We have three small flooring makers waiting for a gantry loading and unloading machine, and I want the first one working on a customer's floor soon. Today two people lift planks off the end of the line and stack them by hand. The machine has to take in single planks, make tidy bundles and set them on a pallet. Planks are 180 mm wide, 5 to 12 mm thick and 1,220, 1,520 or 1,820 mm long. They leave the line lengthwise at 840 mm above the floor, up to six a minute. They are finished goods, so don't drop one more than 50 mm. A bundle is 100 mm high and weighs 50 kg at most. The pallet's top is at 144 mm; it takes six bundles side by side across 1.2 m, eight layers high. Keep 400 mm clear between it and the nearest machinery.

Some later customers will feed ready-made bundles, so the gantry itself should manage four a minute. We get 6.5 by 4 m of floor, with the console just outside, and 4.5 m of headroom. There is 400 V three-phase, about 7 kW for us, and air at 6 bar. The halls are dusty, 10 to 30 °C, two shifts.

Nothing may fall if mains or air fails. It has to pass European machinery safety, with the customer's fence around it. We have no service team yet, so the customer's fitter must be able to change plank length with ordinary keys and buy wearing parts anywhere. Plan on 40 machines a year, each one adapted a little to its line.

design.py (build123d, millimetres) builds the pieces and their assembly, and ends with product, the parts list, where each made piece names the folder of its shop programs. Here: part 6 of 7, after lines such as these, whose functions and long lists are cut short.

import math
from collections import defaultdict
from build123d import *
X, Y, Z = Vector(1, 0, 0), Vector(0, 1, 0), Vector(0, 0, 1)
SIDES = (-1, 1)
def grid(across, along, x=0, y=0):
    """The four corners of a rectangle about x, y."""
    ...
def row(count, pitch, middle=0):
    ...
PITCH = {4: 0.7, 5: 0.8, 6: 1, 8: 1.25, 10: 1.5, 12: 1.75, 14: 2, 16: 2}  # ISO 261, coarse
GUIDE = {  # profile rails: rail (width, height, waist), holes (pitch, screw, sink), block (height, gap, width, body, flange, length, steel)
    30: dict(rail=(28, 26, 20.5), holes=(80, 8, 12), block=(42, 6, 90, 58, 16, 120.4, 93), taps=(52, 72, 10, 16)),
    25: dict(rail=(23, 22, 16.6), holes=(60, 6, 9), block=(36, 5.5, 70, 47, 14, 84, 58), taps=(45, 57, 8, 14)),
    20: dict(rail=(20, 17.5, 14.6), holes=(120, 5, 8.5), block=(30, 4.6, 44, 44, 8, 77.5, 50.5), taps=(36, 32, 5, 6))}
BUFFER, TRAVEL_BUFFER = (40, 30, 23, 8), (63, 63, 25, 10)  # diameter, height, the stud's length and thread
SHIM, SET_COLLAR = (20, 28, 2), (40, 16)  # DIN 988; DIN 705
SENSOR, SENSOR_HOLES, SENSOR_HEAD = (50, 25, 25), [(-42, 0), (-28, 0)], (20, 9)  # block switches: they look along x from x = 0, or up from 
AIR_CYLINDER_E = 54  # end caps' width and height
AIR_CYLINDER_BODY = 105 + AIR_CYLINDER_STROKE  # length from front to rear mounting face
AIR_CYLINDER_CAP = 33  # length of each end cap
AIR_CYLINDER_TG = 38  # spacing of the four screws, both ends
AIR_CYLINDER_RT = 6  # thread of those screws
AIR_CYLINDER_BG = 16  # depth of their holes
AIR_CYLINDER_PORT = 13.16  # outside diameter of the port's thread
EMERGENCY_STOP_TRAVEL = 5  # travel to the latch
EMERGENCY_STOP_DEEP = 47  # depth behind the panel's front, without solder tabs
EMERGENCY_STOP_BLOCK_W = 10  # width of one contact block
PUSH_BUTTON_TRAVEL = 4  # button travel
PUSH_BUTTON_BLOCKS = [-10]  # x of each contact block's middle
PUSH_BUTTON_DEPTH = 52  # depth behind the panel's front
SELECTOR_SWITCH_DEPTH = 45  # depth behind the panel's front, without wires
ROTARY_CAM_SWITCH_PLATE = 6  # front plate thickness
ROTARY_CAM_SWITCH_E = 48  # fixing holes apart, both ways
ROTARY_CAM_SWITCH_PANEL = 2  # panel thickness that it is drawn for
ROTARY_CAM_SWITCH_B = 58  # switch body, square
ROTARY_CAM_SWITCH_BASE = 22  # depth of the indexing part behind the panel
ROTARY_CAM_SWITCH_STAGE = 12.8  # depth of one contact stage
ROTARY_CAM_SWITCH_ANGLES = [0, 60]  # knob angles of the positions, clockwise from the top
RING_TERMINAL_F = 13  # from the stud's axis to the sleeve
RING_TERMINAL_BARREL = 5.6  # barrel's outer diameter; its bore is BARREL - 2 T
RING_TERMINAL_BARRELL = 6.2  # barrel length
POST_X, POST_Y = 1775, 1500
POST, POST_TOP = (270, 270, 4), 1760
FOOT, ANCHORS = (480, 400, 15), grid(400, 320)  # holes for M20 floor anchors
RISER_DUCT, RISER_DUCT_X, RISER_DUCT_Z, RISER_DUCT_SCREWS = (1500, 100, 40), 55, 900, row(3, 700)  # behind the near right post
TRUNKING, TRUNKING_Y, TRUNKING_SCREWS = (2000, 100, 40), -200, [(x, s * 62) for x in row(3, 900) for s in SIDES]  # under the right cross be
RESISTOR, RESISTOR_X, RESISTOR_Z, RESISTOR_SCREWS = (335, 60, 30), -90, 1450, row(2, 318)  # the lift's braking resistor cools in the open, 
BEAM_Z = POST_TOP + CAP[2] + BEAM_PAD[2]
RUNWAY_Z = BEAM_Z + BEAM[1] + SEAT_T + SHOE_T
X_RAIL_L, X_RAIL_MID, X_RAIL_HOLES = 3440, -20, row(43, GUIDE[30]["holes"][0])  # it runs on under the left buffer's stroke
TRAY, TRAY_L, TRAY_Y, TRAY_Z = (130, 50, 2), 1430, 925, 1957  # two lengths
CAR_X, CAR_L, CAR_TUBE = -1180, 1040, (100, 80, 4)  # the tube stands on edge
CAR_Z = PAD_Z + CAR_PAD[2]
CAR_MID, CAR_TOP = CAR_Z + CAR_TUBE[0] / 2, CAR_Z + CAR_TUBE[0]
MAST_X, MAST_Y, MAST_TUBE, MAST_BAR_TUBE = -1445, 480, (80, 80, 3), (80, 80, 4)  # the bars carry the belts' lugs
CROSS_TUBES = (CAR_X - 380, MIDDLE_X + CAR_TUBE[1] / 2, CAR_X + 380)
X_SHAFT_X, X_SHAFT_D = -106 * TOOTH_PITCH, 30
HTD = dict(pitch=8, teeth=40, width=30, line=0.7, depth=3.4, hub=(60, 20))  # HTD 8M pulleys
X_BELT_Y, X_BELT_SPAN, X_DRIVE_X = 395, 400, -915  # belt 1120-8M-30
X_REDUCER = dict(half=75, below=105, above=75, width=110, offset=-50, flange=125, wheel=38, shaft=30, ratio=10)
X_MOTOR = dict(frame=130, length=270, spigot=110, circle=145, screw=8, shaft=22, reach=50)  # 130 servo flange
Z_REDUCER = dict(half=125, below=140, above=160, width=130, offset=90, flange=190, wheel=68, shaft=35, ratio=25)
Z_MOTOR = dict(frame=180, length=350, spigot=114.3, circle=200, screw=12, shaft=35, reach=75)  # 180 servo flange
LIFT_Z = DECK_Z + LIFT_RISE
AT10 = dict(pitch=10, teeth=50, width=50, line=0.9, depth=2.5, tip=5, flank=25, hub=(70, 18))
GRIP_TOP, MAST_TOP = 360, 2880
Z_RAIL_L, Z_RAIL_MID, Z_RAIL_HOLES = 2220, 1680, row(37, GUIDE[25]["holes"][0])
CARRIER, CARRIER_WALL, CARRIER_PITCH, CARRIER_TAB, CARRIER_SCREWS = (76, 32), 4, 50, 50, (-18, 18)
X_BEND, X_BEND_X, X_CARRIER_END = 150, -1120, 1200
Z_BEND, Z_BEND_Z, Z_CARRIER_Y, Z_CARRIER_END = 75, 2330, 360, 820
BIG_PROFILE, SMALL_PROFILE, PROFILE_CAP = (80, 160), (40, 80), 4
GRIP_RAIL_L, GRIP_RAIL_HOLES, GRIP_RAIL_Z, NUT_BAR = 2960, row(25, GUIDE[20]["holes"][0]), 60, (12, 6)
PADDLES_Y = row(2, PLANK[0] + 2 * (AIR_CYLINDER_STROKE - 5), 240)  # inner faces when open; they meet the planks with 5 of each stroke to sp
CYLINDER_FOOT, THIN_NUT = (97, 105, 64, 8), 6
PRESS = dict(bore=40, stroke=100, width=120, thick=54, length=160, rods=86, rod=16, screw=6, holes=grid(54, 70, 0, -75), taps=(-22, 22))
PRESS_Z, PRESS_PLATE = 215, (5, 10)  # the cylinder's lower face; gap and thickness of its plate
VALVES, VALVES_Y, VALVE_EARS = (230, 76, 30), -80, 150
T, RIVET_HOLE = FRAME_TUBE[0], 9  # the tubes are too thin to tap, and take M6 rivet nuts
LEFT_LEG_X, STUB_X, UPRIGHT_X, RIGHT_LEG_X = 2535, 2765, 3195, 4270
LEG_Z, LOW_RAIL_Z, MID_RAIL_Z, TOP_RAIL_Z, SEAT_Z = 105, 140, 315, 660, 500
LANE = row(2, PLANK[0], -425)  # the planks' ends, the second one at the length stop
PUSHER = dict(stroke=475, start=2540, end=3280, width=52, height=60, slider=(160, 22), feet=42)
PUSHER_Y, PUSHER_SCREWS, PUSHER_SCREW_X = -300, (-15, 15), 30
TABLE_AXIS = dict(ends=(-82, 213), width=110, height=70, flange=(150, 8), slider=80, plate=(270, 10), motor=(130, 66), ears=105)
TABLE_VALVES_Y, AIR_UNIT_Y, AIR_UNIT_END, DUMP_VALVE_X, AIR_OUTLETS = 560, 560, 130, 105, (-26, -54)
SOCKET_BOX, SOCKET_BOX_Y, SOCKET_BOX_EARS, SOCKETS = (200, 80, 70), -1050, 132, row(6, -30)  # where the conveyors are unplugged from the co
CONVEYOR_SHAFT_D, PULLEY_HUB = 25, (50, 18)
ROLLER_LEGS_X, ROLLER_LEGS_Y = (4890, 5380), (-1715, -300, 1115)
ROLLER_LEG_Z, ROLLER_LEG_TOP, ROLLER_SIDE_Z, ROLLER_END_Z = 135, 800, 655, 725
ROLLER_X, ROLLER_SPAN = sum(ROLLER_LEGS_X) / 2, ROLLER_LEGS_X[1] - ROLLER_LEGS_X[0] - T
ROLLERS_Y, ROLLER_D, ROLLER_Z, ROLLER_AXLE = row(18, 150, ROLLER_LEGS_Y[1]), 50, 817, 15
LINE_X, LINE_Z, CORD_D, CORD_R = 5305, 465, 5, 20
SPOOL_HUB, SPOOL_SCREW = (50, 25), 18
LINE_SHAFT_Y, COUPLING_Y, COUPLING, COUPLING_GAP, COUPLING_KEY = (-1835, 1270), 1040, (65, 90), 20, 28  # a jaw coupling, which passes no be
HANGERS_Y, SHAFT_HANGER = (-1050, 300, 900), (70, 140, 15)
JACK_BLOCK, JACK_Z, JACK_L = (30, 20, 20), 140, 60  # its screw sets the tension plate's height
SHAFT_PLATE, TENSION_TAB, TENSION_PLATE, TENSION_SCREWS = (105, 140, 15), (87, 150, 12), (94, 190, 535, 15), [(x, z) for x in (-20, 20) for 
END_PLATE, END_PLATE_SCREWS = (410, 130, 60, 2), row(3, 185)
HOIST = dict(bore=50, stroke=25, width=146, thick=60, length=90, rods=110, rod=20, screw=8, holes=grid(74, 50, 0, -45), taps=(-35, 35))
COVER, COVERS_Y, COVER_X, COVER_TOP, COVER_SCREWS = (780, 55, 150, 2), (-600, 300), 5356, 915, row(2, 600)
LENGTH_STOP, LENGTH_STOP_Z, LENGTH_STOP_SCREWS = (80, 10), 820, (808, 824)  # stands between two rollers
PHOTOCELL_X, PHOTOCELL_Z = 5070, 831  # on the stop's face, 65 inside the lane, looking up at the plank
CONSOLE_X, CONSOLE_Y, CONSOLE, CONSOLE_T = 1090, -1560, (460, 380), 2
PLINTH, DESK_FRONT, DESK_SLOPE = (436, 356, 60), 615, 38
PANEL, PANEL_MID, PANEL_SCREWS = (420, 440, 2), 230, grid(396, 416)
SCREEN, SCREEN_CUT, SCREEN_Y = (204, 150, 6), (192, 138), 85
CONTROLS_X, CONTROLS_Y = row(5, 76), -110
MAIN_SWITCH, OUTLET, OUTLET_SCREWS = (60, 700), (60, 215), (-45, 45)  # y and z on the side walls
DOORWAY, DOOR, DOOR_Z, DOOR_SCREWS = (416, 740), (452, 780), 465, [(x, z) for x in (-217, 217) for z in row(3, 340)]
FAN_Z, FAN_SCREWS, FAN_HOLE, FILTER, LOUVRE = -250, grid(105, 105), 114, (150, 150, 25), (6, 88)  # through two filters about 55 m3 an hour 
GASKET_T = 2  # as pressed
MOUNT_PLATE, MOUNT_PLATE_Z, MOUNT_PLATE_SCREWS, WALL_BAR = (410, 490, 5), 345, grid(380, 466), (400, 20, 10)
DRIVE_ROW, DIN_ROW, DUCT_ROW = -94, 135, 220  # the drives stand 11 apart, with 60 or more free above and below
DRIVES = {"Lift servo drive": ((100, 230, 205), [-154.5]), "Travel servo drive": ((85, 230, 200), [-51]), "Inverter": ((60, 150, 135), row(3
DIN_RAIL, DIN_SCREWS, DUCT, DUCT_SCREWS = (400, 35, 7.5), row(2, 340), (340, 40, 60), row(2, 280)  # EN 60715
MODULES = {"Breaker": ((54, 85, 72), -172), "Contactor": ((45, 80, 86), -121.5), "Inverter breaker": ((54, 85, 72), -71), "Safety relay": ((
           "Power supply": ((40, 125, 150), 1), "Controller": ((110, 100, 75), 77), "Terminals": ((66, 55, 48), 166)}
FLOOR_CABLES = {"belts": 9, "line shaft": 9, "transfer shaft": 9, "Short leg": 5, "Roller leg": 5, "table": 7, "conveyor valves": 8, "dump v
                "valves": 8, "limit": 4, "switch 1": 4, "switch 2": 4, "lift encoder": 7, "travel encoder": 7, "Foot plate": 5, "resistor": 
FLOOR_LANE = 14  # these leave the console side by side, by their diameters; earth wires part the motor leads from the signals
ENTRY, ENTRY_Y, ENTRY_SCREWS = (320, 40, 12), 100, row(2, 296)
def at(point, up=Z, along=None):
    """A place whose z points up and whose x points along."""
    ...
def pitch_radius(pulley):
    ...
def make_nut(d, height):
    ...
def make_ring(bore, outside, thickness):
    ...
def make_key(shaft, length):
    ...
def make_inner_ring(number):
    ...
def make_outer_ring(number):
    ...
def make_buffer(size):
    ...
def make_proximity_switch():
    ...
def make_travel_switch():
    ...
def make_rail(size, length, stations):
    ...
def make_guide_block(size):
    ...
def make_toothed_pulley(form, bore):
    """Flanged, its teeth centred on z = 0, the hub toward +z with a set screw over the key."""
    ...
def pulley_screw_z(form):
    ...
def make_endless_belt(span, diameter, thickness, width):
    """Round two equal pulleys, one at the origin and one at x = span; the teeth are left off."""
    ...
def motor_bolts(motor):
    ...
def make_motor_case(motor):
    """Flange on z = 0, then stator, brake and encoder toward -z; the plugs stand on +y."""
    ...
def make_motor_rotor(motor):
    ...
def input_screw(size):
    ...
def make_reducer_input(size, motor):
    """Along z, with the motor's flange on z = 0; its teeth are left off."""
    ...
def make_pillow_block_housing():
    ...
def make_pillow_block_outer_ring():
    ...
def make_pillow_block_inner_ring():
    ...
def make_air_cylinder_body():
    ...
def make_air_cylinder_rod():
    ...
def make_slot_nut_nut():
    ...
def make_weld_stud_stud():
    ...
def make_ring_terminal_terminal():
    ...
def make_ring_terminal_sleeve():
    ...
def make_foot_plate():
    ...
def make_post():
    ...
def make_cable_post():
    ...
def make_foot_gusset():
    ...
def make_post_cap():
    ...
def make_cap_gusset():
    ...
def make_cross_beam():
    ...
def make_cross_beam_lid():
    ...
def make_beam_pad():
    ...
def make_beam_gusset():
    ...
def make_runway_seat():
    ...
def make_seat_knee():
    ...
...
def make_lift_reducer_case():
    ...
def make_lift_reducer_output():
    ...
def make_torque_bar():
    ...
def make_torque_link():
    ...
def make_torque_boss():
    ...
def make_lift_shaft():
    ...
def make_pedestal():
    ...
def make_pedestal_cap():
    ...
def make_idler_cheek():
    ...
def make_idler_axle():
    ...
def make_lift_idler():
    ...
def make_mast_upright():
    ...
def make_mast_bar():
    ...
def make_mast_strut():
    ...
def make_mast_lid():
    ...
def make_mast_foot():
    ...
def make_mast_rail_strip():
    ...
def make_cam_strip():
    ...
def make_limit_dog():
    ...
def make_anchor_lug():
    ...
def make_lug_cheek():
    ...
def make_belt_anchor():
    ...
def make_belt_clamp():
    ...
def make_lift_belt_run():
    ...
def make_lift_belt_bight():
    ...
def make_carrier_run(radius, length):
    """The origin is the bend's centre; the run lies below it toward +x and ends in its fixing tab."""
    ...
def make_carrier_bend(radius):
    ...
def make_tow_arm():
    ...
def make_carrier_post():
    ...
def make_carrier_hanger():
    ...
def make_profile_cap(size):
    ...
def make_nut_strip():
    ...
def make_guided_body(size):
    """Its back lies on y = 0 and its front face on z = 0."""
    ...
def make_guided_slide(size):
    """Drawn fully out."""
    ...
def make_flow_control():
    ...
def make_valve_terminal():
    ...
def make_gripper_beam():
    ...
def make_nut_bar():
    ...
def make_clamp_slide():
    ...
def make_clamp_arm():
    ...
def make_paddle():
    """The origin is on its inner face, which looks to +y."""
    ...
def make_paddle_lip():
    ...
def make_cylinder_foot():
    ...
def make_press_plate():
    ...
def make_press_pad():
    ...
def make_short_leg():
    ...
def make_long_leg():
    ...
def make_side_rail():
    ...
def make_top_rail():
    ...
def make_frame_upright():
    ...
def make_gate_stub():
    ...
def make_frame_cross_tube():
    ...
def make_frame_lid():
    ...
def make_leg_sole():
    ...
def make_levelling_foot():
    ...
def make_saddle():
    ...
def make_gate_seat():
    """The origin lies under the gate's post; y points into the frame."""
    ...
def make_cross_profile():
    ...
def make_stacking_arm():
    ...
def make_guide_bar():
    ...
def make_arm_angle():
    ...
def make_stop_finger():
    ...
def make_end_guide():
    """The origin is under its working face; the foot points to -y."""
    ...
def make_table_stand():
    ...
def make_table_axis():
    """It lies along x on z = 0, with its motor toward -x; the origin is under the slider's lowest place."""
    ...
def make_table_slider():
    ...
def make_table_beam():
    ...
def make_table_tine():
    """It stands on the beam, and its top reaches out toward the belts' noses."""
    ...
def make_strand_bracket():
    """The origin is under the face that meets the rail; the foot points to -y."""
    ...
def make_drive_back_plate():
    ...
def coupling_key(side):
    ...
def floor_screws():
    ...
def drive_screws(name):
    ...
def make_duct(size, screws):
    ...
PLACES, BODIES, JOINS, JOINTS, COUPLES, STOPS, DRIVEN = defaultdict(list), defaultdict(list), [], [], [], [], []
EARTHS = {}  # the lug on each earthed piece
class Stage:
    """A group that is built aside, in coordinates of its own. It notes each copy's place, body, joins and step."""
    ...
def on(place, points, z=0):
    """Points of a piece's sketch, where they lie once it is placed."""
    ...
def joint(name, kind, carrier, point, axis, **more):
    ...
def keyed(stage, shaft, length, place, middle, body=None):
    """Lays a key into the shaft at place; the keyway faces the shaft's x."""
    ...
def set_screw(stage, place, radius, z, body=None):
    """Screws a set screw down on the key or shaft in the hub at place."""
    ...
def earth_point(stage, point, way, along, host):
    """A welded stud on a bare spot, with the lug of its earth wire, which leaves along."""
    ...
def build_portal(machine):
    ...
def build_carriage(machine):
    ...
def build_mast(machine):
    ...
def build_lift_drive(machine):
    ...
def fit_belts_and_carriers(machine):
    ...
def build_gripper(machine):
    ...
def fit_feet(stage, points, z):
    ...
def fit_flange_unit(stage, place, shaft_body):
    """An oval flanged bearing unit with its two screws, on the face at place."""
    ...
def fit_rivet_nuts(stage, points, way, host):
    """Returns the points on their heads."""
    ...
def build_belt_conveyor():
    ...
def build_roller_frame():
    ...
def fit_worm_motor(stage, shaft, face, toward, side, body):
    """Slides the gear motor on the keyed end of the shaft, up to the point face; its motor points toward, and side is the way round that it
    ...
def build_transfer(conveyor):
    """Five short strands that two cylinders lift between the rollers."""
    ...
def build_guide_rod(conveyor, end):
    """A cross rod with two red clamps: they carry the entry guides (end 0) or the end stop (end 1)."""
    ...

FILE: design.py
def build_roller_conveyor():
    conveyor = Stage("roller conveyor")
    first, middle, last = ROLLER_LEGS_Y
    conveyor.take(build_roller_frame())
    earth_point(conveyor, (ROLLER_LEGS_X[0], first + T / 2, 260), Y, -X, "Roller leg-1")
    fit_feet(conveyor, [(x, y) for x in ROLLER_LEGS_X for y in ROLLER_LEGS_Y], ROLLER_LEG_Z)
    front = at((LINE_X, first - T / 2, 0), -Y)
    conveyor.put("Tension plate", front, -Y)
    conveyor.screws(8, 30, on(front, TENSION_SCREWS, TENSION_PLATE[3]), -Y, washers=True)
    conveyor.screws(8, JACK_L, [(LINE_X, first - (T + JACK_BLOCK[1]) / 2, TENSION_PLATE[1] - JACK_L)], -Z, "Bolt")
    for y in (first - T / 2 - TENSION_PLATE[3], *[y - 10 - SHAFT_PLATE[2] for y in (middle, *HANGERS_Y)]):
        fit_flange_unit(conveyor, at((LINE_X, y, LINE_Z), -Y, Z), "line shaft")
    seats = [at((LINE_X, y, LINE_Z), -Y, -X) for y in ROLLERS_Y]
    for seat in seats:
        conveyor.put("Spool", seat, X, 200, "line shaft")
    shaft = at((LINE_X, 0, LINE_Z), Y, Z)
    conveyor.put("Line shaft", shaft, Y, 3200, "line shaft")
    for seat in seats:
        set_screw(conveyor, seat, CONVEYOR_SHAFT_D / 2, SPOOL_SCREW, "line shaft")
    coupling, stub = at((LINE_X, COUPLING_Y, LINE_Z), Y, Z), Stage("stub shaft", "line shaft")
    keyed(conveyor, CONVEYOR_SHAFT_D, COUPLING_KEY, shaft, coupling_key(-1)[0], "line shaft")
    conveyor.put("Shaft coupling", coupling, [45 * Y, -200 * X], body="line shaft")
    stub.put("Stub shaft", shaft)
    keyed(stub, CONVEYOR_SHAFT_D, COUPLING_KEY, shaft, coupling_key(1)[0])
    conveyor.take(stub, Y)
    for side in SIDES:
        set_screw(conveyor, coupling, CONVEYOR_SHAFT_D / 2 + 3, coupling_key(side)[0] - COUPLING_Y, "line shaft")
    fit_worm_motor(conveyor, shaft, (LINE_X, last + T / 2, LINE_Z), -X, 1, "line shaft")
    link = at((LINE_X, LINE_SHAFT_Y[0] + 10, LINE_Z), -Y, Z)
    conveyor.put("Link pulley", link, -Y, body="line shaft")
    set_screw(conveyor, link, CONVEYOR_SHAFT_D / 2, -9, "line shaft")
    joint("line shaft", "hinge", "frame", shaft.position, Y)
    build_transfer(conveyor)
    for k, y in enumerate(ROLLERS_Y):
        name, place = f"roller {k + 1}", at((ROLLER_X, y, ROLLER_Z), X)
        conveyor.unit([("Roller", place, name), ("Roller axle", place, None)])
        joint(name, "hinge", "frame", place.position, X)
        COUPLES.append({"follows": name, "drive": "line shaft", "ratio": -1, "cable": True})
    stop, cell = Stage("length stop"), at((PHOTOCELL_X, LANE[1], PHOTOCELL_Z), -Y, Z)
    stop.put("Length stop", at((ROLLER_X, LANE[1] + LENGTH_STOP[1], LENGTH_STOP_Z), -Y))
    stop.put("Photocell", cell, -Y)
    stop.screws(5, 35, on(cell, SENSOR_HOLES, SENSOR[2]), -Y, "Button screw")
    conveyor.take(stop, travel=200)
    for side in SIDES:
        conveyor.screws(8, 16, [(ROLLER_X + side * ROLLER_SPAN / 2, y, ROLLER_Z) for y in ROLLERS_Y], side * X, "Button screw")
        conveyor.screws(6, 12, [(ROLLER_X + side * ROLLER_SPAN / 2, LANE[1] + LENGTH_STOP[1] / 2, z) for z in LENGTH_STOP_SCREWS], side * X, "Button screw")
    nuts = fit_rivet_nuts(conveyor, [(ROLLER_X + x, first - T / 2, ROLLER_END_Z - 10) for x in END_PLATE_SCREWS], -Y, "Roller end tube-1")
    conveyor.put("End plate", Pos(ROLLER_X, nuts[0].Y, ROLLER_END_Z - T / 2), -Y)
    conveyor.screws(6, 18, [p - Y * END_PLATE[3] for p in nuts], -Y, "Button screw")
    for y in COVERS_Y:
        nuts = fit_rivet_nuts(conveyor, [(COVER_X + 35, y + u, ROLLER_SIDE_Z + T / 2) for u in COVER_SCREWS], Z, "Right roller beam-1")
        conveyor.put("Side cover", Pos(COVER_X, y, nuts[0].Z), travel=300)
        conveyor.screws(6, 18, [p + Z * COVER[3] for p in nuts], kind="Button screw")
    for end in (0, 1):
        build_guide_rod(conveyor, end)
    return conveyor


def build_console():
    origin = Pos(CONSOLE_X, CONSOLE_Y)
    console, box = Stage("console", place=origin), Stage("console box", place=origin)
    slope = Pos(0, -CONSOLE[1] / 2, DESK_FRONT) * Rot(X=DESK_SLOPE)
    front, rear, up = CONSOLE_T - CONSOLE[1] / 2, CONSOLE[1] / 2, Plane(slope).z_dir
    shell = box.put("Console shell", Location())
    for z in OUTLET_SCREWS:
        box.put("Weld nut", at((CONSOLE_T - CONSOLE[0] / 2, OUTLET[0], OUTLET[1] + z), X), [20 * X, 300 * Y], weld=[shell])
    for _, z in MOUNT_PLATE_SCREWS[::2]:
        box.put("Wall bar", at((0, front, MOUNT_PLATE_Z + z), Y), Y, 400, weld=[shell])
    floor = box.put("Console floor", Pos(0, 0, PLINTH[2] - CONSOLE_T), -Z, weld=[shell])
    box.put("Plinth", Location(), -Z, weld=[floor])
    for x, y in floor_screws():
        box.put("Weld nut", at((x, y, PLINTH[2] - CONSOLE_T), -Z), -Z, weld=[floor])
    back = box.put("Console back", at((0, rear, DOOR_Z), Y, -X), Y, weld=[shell])
    for x, z in DOOR_SCREWS:
        box.put("Weld nut", at((x, rear, DOOR_Z + z), -Y, Z), [-60 * Y, -x * X, 1000 * Z], weld=[back])
    top = Stage("desk", place=origin * slope)
    desk = top.put("Desk", Location(), weld=[shell])
    for x, y in PANEL_SCREWS:
        top.put("Weld nut", at((x, PANEL_MID + y, 0), -Z), -Z, 20, weld=[desk])
    box.take(top, up, 100)
    console.take(box)
    earth_point(console, (CONSOLE[0] / 2 - CONSOLE_T, 110, 400), -X, Z, shell)
    board = Stage("switchgear", place=origin * at((0, front + WALL_BAR[2], MOUNT_PLATE_Z), Y, -X))
    face = MOUNT_PLATE[2]
    earth_point(board, (60, -220, face), Z, X, board.put("Mounting plate", Location()))
    for name, (_, places) in DRIVES.items():
        board.fit(name, [(x, DRIVE_ROW, face) for x in places])
        board.screws(5, 10, [(x, y, face + 3) for x, y in drive_screws(name)])
    board.put("Wiring duct", Pos(0, DUCT_ROW, face))
    rail = board.put("Top hat rail", Pos(0, DIN_ROW, face))
    board.screws(5, 8, [(x, DUCT_ROW, face + 2) for x in DUCT_SCREWS] + [(x, DIN_ROW, face + 1) for x in DIN_SCREWS], kind="Button screw")
    for name, (_, x) in MODULES.items():
        board.put(name, Pos(x, DIN_ROW, face), X, DIN_RAIL[0], clamp=[rail])
    console.take(board, Y, 450)
    console.screws(6, 12, [(x, front + WALL_BAR[2] + face, MOUNT_PLATE_Z + z) for x, z in MOUNT_PLATE_SCREWS], Y, "Button screw")
    console.put("Cable entry", Pos(0, ENTRY_Y, PLINTH[2]), [45 * Z, 300 * Y])
    console.screws(5, 18, [(x, ENTRY_Y, PLINTH[2] + ENTRY[2]) for x in ENTRY_SCREWS], kind="Button screw")
    switch = at((CONSOLE[0] / 2, *MAIN_SWITCH), X)
    console.put("Main switch body", switch, [-20 * X, -150 * Z, 300 * Y])
    dial, knob = console.unit([("Main switch plate", switch, None), ("Main switch knob", switch, "main switch")], X)
    console.screws(4, 12, on(switch, grid(ROTARY_CAM_SWITCH_E, ROTARY_CAM_SWITCH_E), ROTARY_CAM_SWITCH_PLATE - 2.5), X, "Button screw")
    joint("main switch", "hinge", "frame", (origin * switch).position, -X, range=[0, ROTARY_CAM_SWITCH_ANGLES[1]], holds_by=[knob, dial])
    socket = at((-CONSOLE[0] / 2, *OUTLET), -X)
    console.put("Supply socket", socket, -X)
    console.screws(5, 12, on(socket, [(0, z) for z in OUTLET_SCREWS], 4), -X)
    panel = Stage("control panel", place=origin * slope * Pos(0, PANEL_MID, CONSOLE_T + PANEL[2]))
    panel.put("Control panel", Pos(0, 0, -PANEL[2]))
    panel.unit([(part, Pos(0, SCREEN_Y), None) for part in ("Touch screen", "Screen glass")])
    panel.put("Screen clamp", Pos(0, SCREEN_Y), -Z)
    controls = {"stop": ("Button barrel", "Stop button", "Button"), "power": ("Selector head", "Selector handle", "Selector"), "start": ("Button barrel", "Start button", "Button"),
                "emergency stop": ("Emergency stop body", "Emergency stop head", "Emergency stop"), "mode": ("Selector head", "Selector handle", "Selector")}
    for x, (name, (barrel, knob, kind)) in zip(CONTROLS_X, controls.items()):
        seat = Pos(x, CONTROLS_Y)
        pair = panel.unit([(barrel, seat, None), (knob, seat, name)])
        panel.put(f"{kind} nut", seat, -Z, 30)
        panel.put(f"{kind} contacts", seat, -Z, 30)
        if kind == "Selector":
            joint(name, "hinge", "frame", (panel.place * seat).position, up, range=[-90, 0], holds_by=pair)
        else:
            joint(name, "slide", "frame", (panel.place * seat).position, -up, range=[0, PUSH_BUTTON_TRAVEL if kind == "Button" else EMERGENCY_STOP_TRAVEL], holds_by=pair)
    console.take(panel, up, 100)
    console.screws(5, 10, on(slope, [(x, PANEL_MID + y) for x, y in PANEL_SCREWS], CONSOLE_T + PANEL[2]), up, "Button screw")
    console.put("Door gasket", at((0, rear + CONSOLE_T, DOOR_Z), Y, -X), Y, glue=[back])
    door = Stage("console door", place=origin * at((0, rear + CONSOLE_T + GASKET_T, DOOR_Z), Y, -X))
    earth_point(door, (150, 60, 0), -Z, Y, door.put("Console door", Location()))
    door.put("Cabinet fan", at((0, FAN_Z, 0), -Z), -Z)
    for middle, length, kind, nuts in ((FAN_Z, 60, "Screw", -25), (-FAN_Z, 35, "Button screw", 0)):
        door.put("Vent filter", Pos(0, middle, CONSOLE_T))
        door.screws(4, length, [(x, middle + z, CONSOLE_T + FILTER[2]) for x, z in FAN_SCREWS], kind=kind)
        door.fit("Nut M4", [(x, middle + z, nuts) for x, z in FAN_SCREWS], -Z)
    console.take(door, Y, 100)
    console.screws(5, 12, [(x, rear + 2 * CONSOLE_T + GASKET_T, DOOR_Z + z) for x, z in DOOR_SCREWS], Y, "Button screw")
    return console


# ---------------------------------------------------------------- Cables and hoses
BLACK_CABLE, GREY_CABLE, BLUE_HOSE, WHITE_HOSE, EARTH_WIRE = "black rubber", "grey rubber", "#2f6fc0 plastic", "#e6dccf plastic", "#9bb52c plastic"
CARRIER_LANES = {"air": (12, -27), "valves": (8, -16), "limit": (4, -9), "lift power": (11, 0), "lift encoder": (7, 10), "travel power": (10, 19), "travel encoder": (7, 28)}  # diameter, place across
CARRIAGE_CABLE_X = CAR_X + CAR_L / 2
FLOOR_Y = -1000  # the cables lie side by side on the floor behind the console, where in service the belt frame stands over them


def port(copy, point, way, reach=40):
    """The two first corners of a cable that leaves a copy, from a point and a direction in its own coordinates."""
    piece, number = copy.rsplit("-", 1)
    body = next(name for name, names in BODIES.items() if copy in names)
    return [(body, (PLACES[piece][int(number) - 1] * Pos(Vector(point) + way * u)).position) for u in (0, reach)]


def via(body, *points):
    return [(body, Vector(point)) for point in points]


def cable(d, finish, start, middle, end):
    """From port to port through the corners between, each rounded to four diameters where there is room."""
    corners = start + middle + end[::-1]
    legs = [b - a for (_, a), (_, b) in zip(corners, corners[1:])]
    through = [(*corners[0], legs[0])]
    for k, (body, point) in enumerate(corners[1:-1]):
        before, after = legs[k], legs[k + 1]
        back = min(4 * d * math.tan(math.radians(before.get_angle(after)) / 2), before.length * (0.49 if k else 0.95), after.length * (0.49 if k < len(legs) - 2 else 0.95))
        through += [(body, point - before.normalized() * back, before), (body, point + after.normalized() * back, after)] if back > 0.5 else [(body, point, after)]
    through.append((*corners[-1], legs[-1]))
    return {"d": d, "finish": finish, "through": [[body, [round(v, 1) for v in point], [round(v, 3) for v in way.normalized()]] for body, point, way in through]}


def drive_port(copy, plug, k=0):
    """The mains and motor terminals (k counts upward), or the signal plug, on a drive's front."""
    (width, height, depth), _ = DRIVES[copy.rsplit("-", 1)[0]]
    point = (17 - width / 2, 22 - height / 2 + 18 * k, depth + 14) if plug == "power" else (width / 2 - 18, 22 - height / 2 + 13 * k, depth + 10)
    return port(copy, point, Z, 235 - depth + 14 * k)


def module_port(name, k, side=-1, reach=150):
    """Terminal k of a module's lower (-1) or upper (1) row."""
    (width, height, depth), _ = MODULES[name]
    return port(f"{name}-1", (row(width // 11, 10)[k], side * (height / 4 + 11), 0.7 * depth - 5), Z, reach + 6 * k)


def earth_port(piece):
    return port(EARTHS[piece], (RING_TERMINAL_F + RING_TERMINAL_BARRELL - 1, 0, RING_TERMINAL_BARREL / 2), X, 30)


def console_wiring():
    drives = ["Lift servo drive-1", "Travel servo drive-1", "Inverter-1", "Inverter-2", "Inverter-3"]
    depth = -ROTARY_CAM_SWITCH_PANEL - ROTARY_CAM_SWITCH_BASE - ROTARY_CAM_SWITCH_STAGE / 2
    switch = [port("Main switch body-1", (ROTARY_CAM_SWITCH_B / 2 - 4.5, s * ROTARY_CAM_SWITCH_B / 4, depth), X, 45) for s in SIDES]
    wires = [
        cable(12, BLACK_CABLE, port("Supply socket-1", (0, 0, -22), -Z, 40), via("frame", (CONSOLE_X - 168, CONSOLE_Y + OUTLET[0], 420), (CONSOLE_X - 168, CONSOLE_Y + 150, 420), (switch[0][1][1].X, CONSOLE_Y + 150, 420)), switch[0]),
        cable(10, BLACK_CABLE, switch[1], [], module_port("Breaker", 1, 1, 200)),
        cable(5, EARTH_WIRE, port("Supply socket-1", (0, 22, -22), -Z, 55), via("frame", (CONSOLE_X - 150, CONSOLE_Y + 130, 400)), module_port("Terminals", 1, 1, 215)),
        cable(10, BLACK_CABLE, module_port("Contactor", 3, -1, 70), [], module_port("Inverter breaker", 1, 1, 90)),
        cable(10, BLACK_CABLE, module_port("Breaker", 1, -1, 100), [], module_port("Contactor", 1, 1, 90)),
        cable(6, BLACK_CABLE, module_port("Breaker", 3, -1, 70), [], module_port("Power supply", 0, -1, 70))]
    wires += [cable(5, EARTH_WIRE, module_port("Terminals", 2 + k, 1, reach), [], earth_port(name)) for k, (name, reach) in enumerate((("Console shell", 200), ("Console door", 180)))]
    lug = earth_port("Mounting plate")
    wires.append(cable(5, EARTH_WIRE, module_port("Terminals", 4, -1, 150), via("frame", lug[1][1] + Y * 190), lug))
    wires += [cable(8, BLACK_CABLE, module_port("Contactor" if k < 2 else "Inverter breaker", k % 3, -1, 215), [], drive_port(name, "power", 3)) for k, name in enumerate(drives)]
    wires += [cable(4, GREY_CABLE, module_port("Safety relay", k % 2, -1, 150 + 8 * k), [], drive_port(name, "signal", 1)) for k, name in enumerate(drives)]
    wires += [cable(5, GREY_CABLE, module_port("Controller", 2 * k, -1, 180), [], drive_port(name, "signal", 2)) for k, name in enumerate(drives)]
    wires += [cable(5, GREY_CABLE, module_port("Power supply", k, 1, 70), [], end) for k, end in enumerate((module_port("Safety relay", 0, 1, 70), module_port("Controller", 0, 1, 90), module_port("Terminals", 0, 1, 130)))]
    wires += [cable(5, GREY_CABLE, module_port("Safety relay", k, -1, 60), [], end) for k, end in enumerate((module_port("Contactor", 3, 1, 60), module_port("Controller", 1, -1, 70)))]
    wires += [cable(6, GREY_CABLE, module_port("Safety relay", 1, 1, 110), [], port("Emergency stop contacts-1", (EMERGENCY_STOP_BLOCK_W / 2, 14, -EMERGENCY_STOP_DEEP + 1), -Z, 25)),
              cable(7, GREY_CABLE, module_port("Controller", 9, 1, 120), [], port("Touch screen-1", (0, 0, -34), -Z)),
              cable(4, BLACK_CABLE, module_port("Terminals", 1, -1, 215), [], port("Cabinet fan-1", (0, -60, 12), -Y))]
    buttons = [(f"Button contacts-{n}", (PUSH_BUTTON_BLOCKS[0], 14, 2 - PUSH_BUTTON_DEPTH)) for n in (1, 2)] + [(f"Selector contacts-{n}", (0, 15, 2 - SELECTOR_SWITCH_DEPTH)) for n in (1, 2)]
    return wires + [cable(4, GREY_CABLE, module_port("Controller", 2 + 2 * k, 1, 60), [], port(name, point, -Z, 20)) for k, (name, point) in enumerate(buttons)]

def from_console(start, name):
    """Down through the console's floor, out under the plinth and into its lane along the floor. Returns the corners and the lane's y."""
    lane = list(FLOOR_CABLES).index(name)
    x, y, z = row(len(FLOOR_CABLES), FLOOR_LANE, CONSOLE_X)[lane], FLOOR_Y - lane * FLOOR_LANE, FLOOR_CABLES[name] / 2 + 0.5
    return via("frame", (x, CONSOLE_Y + ENTRY_Y, min(start[1][1].Z - 40, 150)), (x, CONSOLE_Y + ENTRY_Y, z), (x, y, z)), y


def into_the_duct(across, d, y, depth=14):
    x, face = POST_X + RISER_DUCT_X + 1.4 * across, POST[1] / 2 - POST_Y + depth
    return via("frame", (x, y, d / 2 + 0.5), (x, y - 30, FOOT[2] + 30), (x, face, FOOT[2] + 70))


def up_the_post(across, d, y):
    """From the floor up the duct on the near right post, through the trunking under the cross beam and into the tray."""
    way, x, z = into_the_duct(across, d, y), POST_X + 1.4 * across, BEAM_Z - TRUNKING[2] / 2
    foot, start, end = way[-1][1], TRUNKING_Y - TRUNKING[0] / 2, TRUNKING_Y + TRUNKING[0] / 2
    return way + via("frame", (foot.X, foot.Y, RISER_DUCT_Z + RISER_DUCT[0] / 2 + 50), (x, start - 50, z), (x, end + 40, z), (x - 60, TRAY_Y + across, z - 20), (POST_X - 180, TRAY_Y + across, z - 20),
                     (TRAY_L + 90, TRAY_Y + across, TRAY_Z + TRAY[2] + CARRIER[1] / 2))


def through_travel_carrier(across, exit_x):
    y, z = TRAY_Y + across, TRAY_Z + TRAY[2] + CARRIER[1] / 2
    bend = [Vector(X_BEND_X, y, z + X_BEND) + (-Z).rotate(Axis.Y, turn) * X_BEND / math.cos(math.radians(10)) for turn in range(10, 180, 20)]
    return via("frame", (X_CARRIER_END, y, z)) + via("carriage", *bend, (exit_x, y, z + 2 * X_BEND))


def through_lift_carrier(across):
    """Round the carriage's end, under it to the mast, up into the lift carrier and down its run."""
    x, low, round_x = MAST_X + across, CAR_Z - 150 + 1.5 * across, CARRIAGE_CABLE_X - 1.5 * across
    bend = [Vector(x, Z_CARRIER_Y - Z_BEND, Z_BEND_Z) + Y.rotate(Axis.X, turn) * Z_BEND / math.cos(math.radians(15)) for turn in range(165, 0, -30)]
    entry = Z_CARRIER_Y - 2 * Z_BEND
    return via("carriage", (round_x, entry, CAR_Z + 16), (round_x, entry, low), (x, entry, low), *bend) + via("mast", (x, Z_CARRIER_Y, Z_CARRIER_END + 20))


def gantry_cables():
    def servo_plug(axis, motor, kind):
        frame, length = motor["frame"], motor["length"]
        return port(f"{axis} motor case-1", (0, frame / 2 + 62, -0.58 * length) if kind == "power" else (0, frame / 2 + 45, -0.94 * length), Y, 35)

    starts = {"valves": module_port("Controller", 9, -1, 190), "limit": module_port("Terminals", 2, -1, 215), "lift power": drive_port("Lift servo drive-1", "power"), "lift encoder": drive_port("Lift servo drive-1", "signal"),
              "travel power": drive_port("Travel servo drive-1", "power"), "travel encoder": drive_port("Travel servo drive-1", "signal")}
    cables = []
    for name, (d, across) in CARRIER_LANES.items():
        if name == "air":
            start, y = port("Air unit-1", (AIR_UNIT_END + 16, -56, AIR_OUTLETS[1]), X, 60), FLOOR_Y + 20
            tip = start[1][1]
            way = via("frame", (tip.X, tip.Y, 300), (tip.X, tip.Y - 200, d / 2 + 0.5), (tip.X, y, d / 2 + 0.5))
        else:
            start = starts[name]
            way, y = from_console(start, name)
        way += up_the_post(across, d, y) + through_travel_carrier(across, (CARRIAGE_CABLE_X if name in ("air", "valves") else -800) + 1.5 * abs(across))
        if name == "air":
            way += through_lift_carrier(across) + via("mast", (MAST_X + 90, Z_CARRIER_Y, 720), (MAST_X + 130, 250, 520), (MAST_X + 110, -60, 400))
            cables.append(cable(d, WHITE_HOSE, start, way, port("Valve terminal-1", (-VALVES[0] / 2, -20, 15), -X, 90)))
        elif name == "valves":
            way += through_lift_carrier(across) + via("mast", (MAST_X + 90, Z_CARRIER_Y - 20, 740), (MAST_X + 90, 200, 540))
            cables.append(cable(d, GREY_CABLE, start, way, port("Valve terminal-1", (80, 0, VALVES[2] + 72), Z, 60)))
        elif name == "limit":
            end = port("Proximity switch-1", (-SENSOR[0] - 35, 0, SENSOR[2] / 2), -X, 30)
            way += via("carriage", (-790, 760, CAR_TOP + 4), (-830, 690, CAR_TOP + 4), (CROSS_TUBES[0] - 125, 690, CAR_TOP + 4), (end[1][1].X - 10, 0, CAR_TOP + 4))
            cables.append(cable(d, BLACK_CABLE, start, way, end))
        else:
            axis, kind = name.split()
            end = servo_plug(axis.capitalize(), Z_MOTOR if axis == "lift" else X_MOTOR, kind)
            tip = end[1][1]
            if axis == "lift":
                way += via("carriage", (-740 + across, 760, CAR_TOP + 30), (-610 + 2 * across, 410, CAR_TOP + 70), (-490 + 2 * across, 150, LIFT_Z + 40), (tip.X, 120, tip.Z - 20))
            else:
                way += via("carriage", (-740 + across, 780, CAR_TOP + 50), (tip.X - 45, 600, tip.Z - 20))
            cables.append(cable(d, BLACK_CABLE, start, way, end))
    for k in (1, 2):
        start, end, across = module_port("Terminals", 2 + k, -1, 215), port(f"Travel switch-{k}", (-SENSOR[0] - 35, 0, SENSOR[2] / 2), -X, 25), 26 + 3.3 * k
        way, y = from_console(start, f"switch {k}")
        under = RUNWAY_Z - 4 - 5 * k
        way += up_the_post(across, 4, y)[:-1] + via("frame", (1400, 860, 1930), (1360, 760, under), (end[1][1].X - 20, 740, under), (end[1][1].X, end[1][1].Y, under))
        cables.append(cable(4, BLACK_CABLE, start, way, end))
    start, end = drive_port("Lift servo drive-1", "power", 2), port("Braking resistor-1", (17 - RESISTOR[0] / 2, 0, 18), -X, 75)
    way, y = from_console(start, "resistor")
    way += into_the_duct(-10, FLOOR_CABLES["resistor"], y, 30)
    return cables + [cable(FLOOR_CABLES["resistor"], BLACK_CABLE, start, way + via("frame", (way[-1][1].X, way[-1][1].Y, end[1][1].Z)), end)]


def valve_port(terminal, k, reach=40):
    return port(f"Valve terminal-{terminal}", (row(8, 22)[k], -VALVES[1] / 2 - 16, VALVES[2] / 2), -Y, reach + 5 * k)


def guided_port(copy, size, k, reach=35):
    return port(copy, (0, size["thick"] + 18, (-14, 14 - size["length"])[k]), Y, reach)


def gripper_hoses():
    """Each jaw: two hoses to its clamp cylinder, two slack loops to its press, and the leads of the reed switches of both."""
    hoses = []
    for n, (side, name, y) in enumerate(zip(SIDES, ("near clamp", "far clamp"), PADDLES_Y)):
        for k in (0, 1):
            end = port(f"Flow control-{2 * n + k + 1}", (12, 0, 15), X, 60)
            hoses.append(cable(8, BLUE_HOSE, valve_port(1, (2, 5)[n] + k * -side), via("mast", end[1][1] + (15, -side * 70, 70 - 20 * k)), end))
            loop = via("mast", (MAST_X + 190 + 15 * k, y - side * 380, GRIP_TOP + 190 - 40 * k)) + via(name, (MAST_X + 200, y - side * 190, GRIP_TOP + 150 - 40 * k))
            hoses.append(cable(8, WHITE_HOSE, valve_port(1, (0, 7)[n] + k * -side, 110), loop, guided_port(f"Press cylinder-{n + 1}", PRESS, k, 75 - 30 * k)))
        reed = port(f"Press cylinder-{n + 1}", (PRESS["rods"] / 2, PRESS["thick"] + 5, 14 - PRESS["length"] / 2), Y, 30)
        hoses.append(cable(4, GREY_CABLE, port("Valve terminal-1", (55 + 48 * n, -25, VALVES[2] + 50), Z, 30), via("mast", (MAST_X + 170, y - side * 360, GRIP_TOP + 110)), reed))
        reed = port(f"Clamp cylinder-{n + 1}", (-side * (AIR_CYLINDER_E / 2 - 4), 0, -AIR_CYLINDER_BODY / 2), -side * X, 30)
        hoses.append(cable(4, GREY_CABLE, port("Valve terminal-1", (55 + 48 * n, 25, VALVES[2] + 50), Z, 45), via("mast", (MAST_X + 150, reed[0][1].Y - side * 60, GRIP_TOP + 60)), reed))
    return hoses


def round_belts():
    """Polyurethane cord, cut 760 long and welded endless in place: under the spool and, a quarter turn twisted, over the roller."""
    # Each is drawn as its two strands, which end in the grooves
    strands, r = [], CORD_R
    for k, y in enumerate(ROLLERS_Y):
        for side in SIDES:
            strands.append({"d": CORD_D, "finish": "#6d6f66 rubber", "through": [
                ["line shaft", [LINE_X, y, LINE_Z - r], [side, 0, 0]], ["frame", [LINE_X + side * r, y, LINE_Z], [0, 0, 1]],
                ["frame", [LINE_X, y + side * r, ROLLER_Z], [0, 0, 1]], [f"roller {k + 1}", [LINE_X, y, ROLLER_Z + r], [0, -side, 0]]]})
    return strands


def earth_wires():
    """From the earth terminals along the floor to the portal and to each conveyor."""
    wires = []
    for k, piece in enumerate(("Foot plate", "Short leg", "Roller leg")):
        start, end = module_port("Terminals", 5, -1, 190 + 8 * k), earth_port(piece)
        (way, y), tip = from_console(start, piece), end[1][1]
        detour = [(tip.X - 120, y, 3), (tip.X - 120, tip.Y + 30, 200)] if piece == "Roller leg" else [(tip.X, y, 3)]
        wires.append(cable(FLOOR_CABLES[piece], EARTH_WIRE, start, way + via("frame", *detour), end))
    return wires


def conveyor_cables():
    """Each lead from the console plugs into the socket box, and goes on from there."""
    def gland(k, reach=40):
        return port("Socket box-1", (SOCKETS[k], -SOCKET_BOX[1] / 2 - 16, SOCKET_BOX[2] - 18), -Y, reach)

    starts = {"belts": drive_port("Inverter-1", "power"), "line shaft": drive_port("Inverter-2", "power"), "transfer shaft": drive_port("Inverter-3", "power"),
              "table": module_port("Controller", 5, -1, 190), "conveyor valves": module_port("Controller", 7, -1, 190), "dump valve": module_port("Safety relay", 1, -1, 195)}
    cables = []
    for k, (name, start) in enumerate(starts.items()):
        (way, y), end = from_console(start, name), port("Socket box-1", (SOCKETS[k], -SOCKET_BOX[1] / 2 - 40, 20), -Y, 380)
        cables.append(cable(FLOOR_CABLES[name], BLACK_CABLE, start, way + via("frame", (end[1][1].X, y, FLOOR_CABLES[name] / 2 + 0.5)), end))
    motor = port("Belt motor case-1", (-38, -85, -210), -X)
    cables.append(cable(9, BLACK_CABLE, gland(0, 360), via("frame", motor[1][1] + Z * 80), motor))
    tube = MID_RAIL_Z + T / 2 + 5  # the leads to the roller conveyor lie on the upper cross tube
    for k in (1, 2):
        end = port(f"Worm motor case-{k}", (193, 50, 128), X, 150)
        x, tip = RIGHT_LEG_X - 20 + 12 * k, end[1][1]
        way = [(4500, 900, 200), (4750, tip.Y + 30, 250)] if k == 1 else [(4450, 850, 5), (tip.X, 850, 5), (tip.X, tip.Y, 150)]
        cables.append(cable(9, BLACK_CABLE, gland(k, 120), via("frame", (x, -880, tube), (x, 850 - 60 * k, tube), (4350, 900 - 60 * k, tube), *way), end))
    table = port("Table axis-1", (TABLE_AXIS["ends"][0] - TABLE_AXIS["motor"][0] + 30, -TABLE_AXIS["motor"][1] / 2 - 25, TABLE_AXIS["height"] / 2), -Y, 50)
    for k, d, aside in ((3, 7, 0), (5, 4, 10)):  # supply and bus; safe torque off
        cables.append(cable(d, BLACK_CABLE, gland(k, 70), via("frame", (4160 + aside, -900, 480), (4160 + aside, -230 + aside, 200), (3000, -230 + aside, 190)), table))
    valves, dump = port("Valve terminal-2", (80, 0, VALVES[2] + 72), Z, 60), port("Air unit-1", (DUMP_VALVE_X, -56, 44), Z, 30)
    cables.append(cable(8, BLACK_CABLE, gland(4), via("frame", (4170, -900, 590), (3860, -800, 590), (3860, 600, 590)), valves))
    cables.append(cable(4, BLACK_CABLE, gland(5), via("frame", (4185, -900, 600), (4100, -800, 600), (4100, dump[1][1].Y, 600), (4100, dump[1][1].Y, dump[1][1].Z)), dump))
    for k in range(3):
        cell = port(f"Photocell-{k + 1}", (-SENSOR[0] - 35, 0, SENSOR[2] / 2), -X, 50)
        tip = cell[1][1]
        way = ([(3780, 450, 450), (3400, 450, 470), (tip.X, 450, 470), (tip.X, tip.Y, 470)], [(3780, 450, 560), (tip.X, tip.Y + 100, 560)], [(3950, 660, 520), (4700, 420, 560), (tip.X, 420, 560), (tip.X, 420, 680)])[k]
        cables.append(cable(4, BLACK_CABLE, port("Valve terminal-2", (75 + 14 * k, -25, VALVES[2] + 50), Z, 30), via("frame", *way), cell))
    reed = HOIST["rods"] / 2, HOIST["thick"] + 5, 14 - HOIST["length"] / 2
    switches = ((port("Air unit-1", (45, -56, -70), -Z), []), (port("Pusher cylinder-1", (PUSHER["end"] - 25, PUSHER["width"] / 2, 15), Y), [(3760, 450, 480), (3500, 0, 480)]), (port("Transfer cylinder-2", reed, Y), [(3950, 560, 500), (4800, 420, 500)]))
    for k, (end, way) in enumerate(switches):
        cables.append(cable(4, GREY_CABLE, port("Valve terminal-2", (55 + 14 * k, 25, VALVES[2] + 50), Z, 30), via("frame", *way), end))
    cables.append(cable(10, BLUE_HOSE, port("Air unit-1", (AIR_UNIT_END + 16, -56, AIR_OUTLETS[0]), X, 45), [], port("Valve terminal-2", (-VALVES[0] / 2, 20, 18), -X, 75)))
    for k in (0, 1):
        pusher = port("Pusher cylinder-1", (PUSHER["end"] + 18, (-12, 12)[k], PUSHER["height"] / 2), X, 60)
        cables.append(cable(8, BLUE_HOSE, valve_port(2, k, 130), via("frame", (3560, PUSHER_Y + 24 * k, 470)), pusher))
        for n in (1, 2):
            end = guided_port(f"Transfer cylinder-{n}", HOIST, k, 50)
            tip = end[1][1]
            cables.append(cable(8, BLUE_HOSE, valve_port(2, 2 * n + k, 130), via("frame", (3900, tip.Y + 60, 440 - 12 * k), (4800, tip.Y + 60, 440 - 12 * k)), end))
    return cables


# ---------------------------------------------------------------- The list of pieces
STEEL, SHEET, SHAFT, ALU, SHEET_ALU, PROFILE = "mild steel S235", "steel DC01", "steel C45", "aluminium 6061-T6", "aluminium 5052-H32", "aluminium 6063-T6"
WHITE, ORANGE, BLUE, BLACK, GREY, BEIGE = "#e4d9cd paint", "#ee8f08 paint", "#3478b4 paint", "black paint", "#c4bebb paint", "#a8a090 paint"
ZINC, BRIGHT, BLACKENED, ANODISED = "zinc steel", "bright steel", "blackened steel", "anodised aluminium"
RUBBER, POLYETHYLENE, RED = "rubber NBR", "HDPE", "#d8241a paint"
LIFT_BELT_NAME = "timing belt AT10, 50 wide, steel cords, open, 3000 long"
X_CARRIER_NAME = "cable carrier 76 x 32, radius 150, 2900 long"
Z_CARRIER_NAME = "cable carrier 76 x 32, radius 75, 1850 long"
PRESS_NAME = "guided air cylinder 40 x 100, flow controls with pilot checks, reed switches, 754 N at 6 bar"
CLAMP_NAME = "ISO air cylinder 40 x 125, magnetic piston, 754 N at 6 bar"
TABLE_NAME = "guided ball screw axis 110, stroke 160, 800 N, 300 N m, with servo stepper 24 V 120 W, driver, spring brake and safe torque off"
SPLIT_NAME = "two-piece rigid clamp coupling 30 x 30, 55 x 84, eight screws M6"
ISOLATOR_NAME = "main switch 32 A, 2 positions 0-1, 3-pole, padlockable at 0, plate 64 x 64"
HOIST_NAME = "guided air cylinder 50 x 25, flow controls with pilot checks and hand vents, reed switches, 1178 N at 6 bar"
PUSHER_NAME = "rodless guided air cylinder 32 x 475, cushioned at both ends, 483 N at 6 bar"
BELT_MOTOR_NAME = "helical gear motor 400 V 0.75 kW, 20:1, 70 rpm, 95 N m, shaft 25"
WORM_NAME = "worm gear motor 400 V 0.55 kW, 10:1, 140 rpm, 30 N m, hollow shaft 25"
ROLLER_NAME = "conveyor roller 50 x 410, one groove, sealed bearings, axle 15 tapped M8"
SCREEN_NAME = "touch screen 7 inch, 24 V 8 W, with clamping frame"
X_MOTOR_NAME = "AC servo motor 400 V 2 kW, 3000 rpm, 6.4 N m, flange 130, spring brake 24 V 16 N m, multi-turn absolute encoder"
Z_MOTOR_NAME = "AC servo motor 400 V 3 kW, 14.3 N m to 2000 rpm, 9.5 N m at 3000 rpm, flange 180, spring brake 24 V 20 N m, multi-turn absolute encoder"
X_REDUCER_NAME = "right-angle hypoid servo reducer 10:1, shaft 30, sealed"
Z_REDUCER_NAME = "right-angle hypoid servo reducer 25:1, hollow shaft 35, sealed"


def made(folder, material, finish):
    return {"folder": folder, "material": material, "finish": finish}


def bought(name, material, finish, grams, *threads, **more):
    return {"bought": name, "material": material, "finish": finish, "grams": grams, **({"threads": list(threads)} if threads else {}), **more}


def standard(name, finish=BLACKENED):
    return {"bought": name, "finish": finish}


def thread(d, start, end, male=False, pitch=None):
    return {"male": male, "d": d, "pitch": pitch or PITCH[d], "from": list(start), "to": list(end)}


def block_threads(size):
    along, across, d, deep = GUIDE[size]["taps"]
    top = GUIDE[size]["block"][0]
    return [thread(d, (x, y, top), (x, y, top - deep)) for x, y in grid(along, across)]


def pulley_thread(form, bore):
    return thread(8, (form["hub"][0] / 2, 0, pulley_screw_z(form)), (bore / 2 + 3.3, 0, pulley_screw_z(form)))


def reducer_threads(size, motor):
    return [thread(motor["screw"], (size["flange"], size["offset"] + y, z), (size["flange"] - 20, size["offset"] + y, z)) for y, z in motor_bolts(motor)]


def input_thread(size, motor):
    return thread(8, input_screw(size) * (motor["shaft"] / 2 + 10.5) + Z * 35, input_screw(size) * motor["shaft"] / 2 + Z * 35)


def copies(name, part):
    return [place * part for place in PLACES[name]]


def guided_threads(size):
    out = PRESS_PLATE[0] + size["stroke"]
    return [thread(size["screw"], (x, size["thick"] / 2, out + PRESS_PLATE[1]), (x, size["thick"] / 2, out)) for x in size["taps"]]


def cylinder_threads():
    screws = [thread(AIR_CYLINDER_RT, (x, y, z), (x, y, z + way * AIR_CYLINDER_BG)) for x, y in grid(AIR_CYLINDER_TG, AIR_CYLINDER_TG) for z, way in ((0, -1), (-AIR_CYLINDER_BODY, 1))]
    return screws + [thread(AIR_CYLINDER_PORT, (0, AIR_CYLINDER_E / 2, z), (0, AIR_CYLINDER_E / 2 - 10, z), pitch=1.337) for z in (-AIR_CYLINDER_CAP / 2, AIR_CYLINDER_CAP / 2 - AIR_CYLINDER_BODY)]


def build_machine():
    machine = Stage("machine")
    build_portal(machine)
    build_carriage(machine)
    build_mast(machine)
    build_lift_drive(machine)
    fit_belts_and_carriers(machine)
    build_gripper(machine)
    belts = build_belt_conveyor()
    machine.take(build_roller_conveyor(), travel=1100)
    machine.take(belts, [20 * Z, -150 * X, 1000 * Z])
    machine.take(build_console(), -Y, 600)
    return machine.steps


if __name__ == "__main__":
    order = build_machine()
    assembly = Compound(children=[
        *copies("Foot plate", make_foot_plate()),  # Foot plate
        *copies("Post", make_post()),  # Post
        *copies("Post cap", make_post_cap()),  # Post cap
        *copies("Foot gusset", make_foot_gusset()),  # Foot gusset
        *copies("Cap gusset", make_cap_gusset()),  # Cap gusset
        *copies("Post sign", make_post_sign()),  # Post sign
        *copies("Cross beam", make_cross_beam()),  # Cross beam
        *copies("Cross beam lid", make_cross_beam_lid()),  # Cross beam lid
        *copies("Beam pad", make_beam_pad()),  # Beam pad
        *copies("Beam gusset", make_beam_gusset()),  # Beam gusset
        *copies("Runway seat", make_runway_seat()),  # Runway seat
        *copies("Seat knee", make_seat_knee()),  # Seat knee
        *copies("Nut M16", make_nut(16, 14.8)),  # Nut M16
        *copies("Cable post", make_cable_post()),  # Cable post
        *copies("Runway", make_runway()),  # Runway
        *copies("Runway lid", make_runway_lid()),  # Runway lid
        *copies("Runway shoe", make_runway_shoe()),  # Runway shoe
        *copies("Shoe gusset", make_shoe_gusset()),  # Shoe gusset
        *copies("Rail strip", make_rail_strip()),  # Rail strip
        *copies("Right rail strip", make_right_rail_strip()),  # Right rail strip
        *copies("Rack strip", make_rack_strip()),  # Rack strip
        *copies("Runway sign", make_runway_sign()),  # Runway sign
        *copies("Travel rail", make_rail(30, X_RAIL_L, X_RAIL_HOLES)),  # Travel rail
        *copies("Travel block", make_guide_block(30)),  # Travel block
        *copies("Rack", make_rack()),  # Rack
        *copies("Tray arm", make_tray_arm()),  # Tray arm
        *copies("Travel switch", make_travel_switch()),  # Travel switch
        *copies("Riser duct", make_duct(RISER_DUCT, RISER_DUCT_SCREWS)),  # Riser duct
        *copies("Trunking", make_trunking()),  # Trunking
        *copies("Earth stud", make_weld_stud_stud()),  # Earth stud
        *copies("Earth lug", make_ring_terminal_terminal()),  # Earth lug
        *copies("Earth lug sleeve", make_ring_terminal_sleeve()),  # Earth lug sleeve
        *copies("Nut M6", make_nut(6, 5.2)),  # Nut M6
        *copies("Cable tray", make_cable_tray()),  # Cable tray
        *copies("Carriage cross tube", make_carriage_cross_tube()),  # Carriage cross tube
        *copies("Stringer", make_stringer()),  # Stringer
        *copies("Carriage side", make_carriage_side()),  # Carriage side
        *copies("Tapped pad", make_tapped_pad()),  # Tapped pad
        *copies("Deck", make_deck()),  # Deck
        *copies("Torque boss", make_torque_boss()),  # Torque boss
        *copies("Carriage lid", make_carriage_lid()),  # Carriage lid
        *copies("Block pad", make_block_pad()),  # Block pad
        *copies("Striker", make_striker()),  # Striker
        *copies("Striker pad", make_striker_pad()),  # Striker pad
        *copies("Pillow pad", make_pillow_pad()),  # Pillow pad
        *copies("Mounting pad", make_mounting_pad()),  # Mounting pad
        *copies("Foot bar", make_foot_bar()),  # Foot bar
        *copies("Tow arm", make_tow_arm()),  # Tow arm
        *copies("Cross shaft", make_cross_shaft()),  # Cross shaft
        *copies("Pulley shaft", make_pulley_shaft()),  # Pulley shaft
        *copies("Key 8x40", make_key(30, 40)),  # Key 8x40
        *copies("Travel pulley", make_toothed_pulley(HTD, X_SHAFT_D)),  # Travel pulley
        *copies("Pillow block housing", make_pillow_block_housing()),  # Pillow block housing
        *copies("Pillow block outer ring", make_pillow_block_outer_ring()),  # Pillow block outer ring
        *copies("Pillow block inner ring", make_pillow_block_inner_ring()),  # Pillow block inner ring
        *copies("Pinion", make_pinion()),  # Pinion
        *copies("Pillow spacer", make_pillow_spacer()),  # Pillow spacer
        *copies("Travel reducer case", make_travel_reducer_case()),  # Travel reducer case
        *copies("Travel reducer input", make_reducer_input(X_REDUCER, X_MOTOR)),  # Travel reducer input
        *copies("Travel reducer output", make_travel_reducer_output()),  # Travel reducer output
        *copies("Travel drive plate", make_travel_drive_plate()),  # Travel drive plate
        *copies("Travel motor case", make_motor_case(X_MOTOR)),  # Travel motor case
        *copies("Travel motor rotor", make_motor_rotor(X_MOTOR)),  # Travel motor rotor
        *copies("Travel belt", make_endless_belt(X_BELT_SPAN, 2 * (pitch_radius(HTD) - HTD["line"]), 2.5, HTD["width"])),  # Travel belt
        *copies("Coupling body", make_coupling_half(-1)),  # Coupling body
        *copies("Coupling cap", make_coupling_half(1)),  # Coupling cap
        *copies("Guide plate", make_guide_plate()),  # Guide plate
        *copies("Guide gusset", make_guide_gusset()),  # Guide gusset
        *copies("Stop base", make_stop_base()),  # Stop base
        *copies("Stop face", make_stop_face()),  # Stop face
        *copies("Stop gusset", make_stop_gusset()),  # Stop gusset
        *copies("Travel buffer", make_buffer(TRAVEL_BUFFER)),  # Travel buffer
        *copies("Buffer", make_buffer(BUFFER)),  # Buffer
        *copies("Mast bar", make_mast_bar()),  # Mast bar
        *copies("Mast strut", make_mast_strut()),  # Mast strut
        *copies("Mast upright", make_mast_upright()),  # Mast upright
        *copies("Mast lid", make_mast_lid()),  # Mast lid
        *copies("Mast foot", make_mast_foot()),  # Mast foot
        *copies("Mast rail strip", make_mast_rail_strip()),  # Mast rail strip
        *copies("Anchor lug", make_anchor_lug()),  # Anchor lug
        *copies("Lug cheek", make_lug_cheek()),  # Lug cheek
        *copies("Cam strip", make_cam_strip()),  # Cam strip
        *copies("Limit dog", make_limit_dog()),  # Limit dog
        *copies("Carrier post", make_carrier_post()),  # Carrier post
        *copies("Lift rail", make_rail(25, Z_RAIL_L, Z_RAIL_HOLES)),  # Lift rail
        *copies("Lift block", make_guide_block(25)),  # Lift block
        *copies("Nut M12", make_nut(12, 10.8)),  # Nut M12
        *copies("Belt anchor", make_belt_anchor()),  # Belt anchor
        *copies("Belt clamp", make_belt_clamp()),  # Belt clamp
        *copies("Stop post", make_stop_post()),  # Stop post
        *copies("Sensor plate", make_sensor_plate()),  # Sensor plate
        *copies("Proximity switch", make_proximity_switch()),  # Proximity switch
        *copies("Lift shaft", make_lift_shaft()),  # Lift shaft
        *copies("Key 10x70", make_key(35, 70)),  # Key 10x70
        *copies("Key 10x140", make_key(35, 140)),  # Key 10x140
        *copies("Lift reducer case", make_lift_reducer_case()),  # Lift reducer case
        *copies("Lift reducer input", make_reducer_input(Z_REDUCER, Z_MOTOR)),  # Lift reducer input
        *copies("Lift reducer output", make_lift_reducer_output()),  # Lift reducer output
        *copies("Lift pulley", make_toothed_pulley(AT10, Z_REDUCER["shaft"])),  # Lift pulley
        *copies("Pedestal", make_pedestal()),  # Pedestal
        *copies("Shaft bearing outer ring", make_outer_ring(6205)),  # Shaft bearing outer ring
        *copies("Shaft bearing inner ring", make_inner_ring(6205)),  # Shaft bearing inner ring
        *copies("Pedestal cap", make_pedestal_cap()),  # Pedestal cap
        *copies("Torque bar", make_torque_bar()),  # Torque bar
        *copies("Torque link", make_torque_link()),  # Torque link
        *copies("Lift motor case", make_motor_case(Z_MOTOR)),  # Lift motor case
        *copies("Lift motor rotor", make_motor_rotor(Z_MOTOR)),  # Lift motor rotor
        *copies("Idler axle", make_idler_axle()),  # Idler axle
        *copies("Lift idler", make_lift_idler()),  # Lift idler
        *copies("Idler bearing outer ring", make_outer_ring(6204)),  # Idler bearing outer ring
        *copies("Idler bearing inner ring", make_inner_ring(6204)),  # Idler bearing inner ring
        *copies("Shim ring", make_ring(*SHIM)),  # Shim ring
        *copies("Idler cheek", make_idler_cheek()),  # Idler cheek
        *copies("Lift belt run", make_lift_belt_run()),  # Lift belt run
        *copies("Lift belt bight", make_lift_belt_bight()),  # Lift belt bight
        *copies("Travel carrier run", make_carrier_run(X_BEND, X_CARRIER_END - X_BEND_X)),  # Travel carrier run
        *copies("Travel carrier bend", make_carrier_bend(X_BEND)),  # Travel carrier bend
        *copies("Carrier hanger", make_carrier_hanger()),  # Carrier hanger
        *copies("Lift carrier run", make_carrier_run(Z_BEND, Z_BEND_Z - Z_CARRIER_END)),  # Lift carrier run
        *copies("Lift carrier bend", make_carrier_bend(Z_BEND)),  # Lift carrier bend
        *copies("Gripper beam", make_gripper_beam()),  # Gripper beam
        *copies("Nut bar", make_nut_bar()),  # Nut bar
        *copies("Clamp rail", make_rail(20, GRIP_RAIL_L, GRIP_RAIL_HOLES)),  # Clamp rail
        *copies("Cylinder foot", make_cylinder_foot()),  # Cylinder foot
        *copies("Nut strip", make_nut_strip()),  # Nut strip
        *copies("Clamp cylinder", make_air_cylinder_body()),  # Clamp cylinder
        *copies("Clamp rod", make_air_cylinder_rod()),  # Clamp rod
        *copies("Flow control", make_flow_control()),  # Flow control
        *copies("Rod nut", make_nut(12, THIN_NUT)),  # Rod nut
        *copies("Clamp block", make_guide_block(20)),  # Clamp block
        *copies("Clamp slide", make_clamp_slide()),  # Clamp slide
        *copies("Clamp arm", make_clamp_arm()),  # Clamp arm
        *copies("Paddle", make_paddle()),  # Paddle
        *copies("Paddle lip", make_paddle_lip()),  # Paddle lip
        *copies("Press cylinder", make_guided_body(PRESS)),  # Press cylinder
        *copies("Press rods", make_guided_slide(PRESS)),  # Press rods
        *copies("Press plate", make_press_plate()),  # Press plate
        *copies("Press pad", make_press_pad()),  # Press pad
        *copies("Beam cap", make_profile_cap(BIG_PROFILE)),  # Beam cap
        *copies("Valve terminal", make_valve_terminal()),  # Valve terminal
        *copies("Slot nut", make_slot_nut_nut()),  # Slot nut
        *copies("Short leg", make_short_leg()),  # Short leg
        *copies("Side rail", make_side_rail()),  # Side rail
        *copies("Frame upright", make_frame_upright()),  # Frame upright
        *copies("Gate stub", make_gate_stub()),  # Gate stub
        *copies("Top rail", make_top_rail()),  # Top rail
        *copies("Long leg", make_long_leg()),  # Long leg
        *copies("Frame lid", make_frame_lid()),  # Frame lid
        *copies("Leg sole", make_leg_sole()),  # Leg sole
        *copies("Gate seat", make_gate_seat()),  # Gate seat
        *copies("Saddle", make_saddle()),  # Saddle
        *copies("Frame cross tube", make_frame_cross_tube()),  # Frame cross tube
        *copies("Drive back plate", make_drive_back_plate()),  # Drive back plate
        *copies("Table stand", make_table_stand()),  # Table stand
        *copies("Lock nut", make_nut(16, 8)),  # Lock nut
        *copies("Levelling foot", make_levelling_foot()),  # Levelling foot
        *copies("Table axis", make_table_axis()),  # Table axis
        *copies("Table slider", make_table_slider()),  # Table slider
        *copies("Table beam", make_table_beam()),  # Table beam
        *copies("Table tine", make_table_tine()),  # Table tine
        *copies("Cross profile", make_cross_profile()),  # Cross profile
        *copies("Guide bar", make_guide_bar()),  # Guide bar
        *copies("Profile cap", make_profile_cap(SMALL_PROFILE)),  # Profile cap
        *copies("End guide", make_end_guide()),  # End guide
        *copies("Stacking arm", make_stacking_arm()),  # Stacking arm
        *copies("Arm angle", make_arm_angle()),  # Arm angle
        *copies("Strand bracket", make_strand_bracket()),  # Strand bracket
        *copies("Stop finger", make_stop_finger()),  # Stop finger
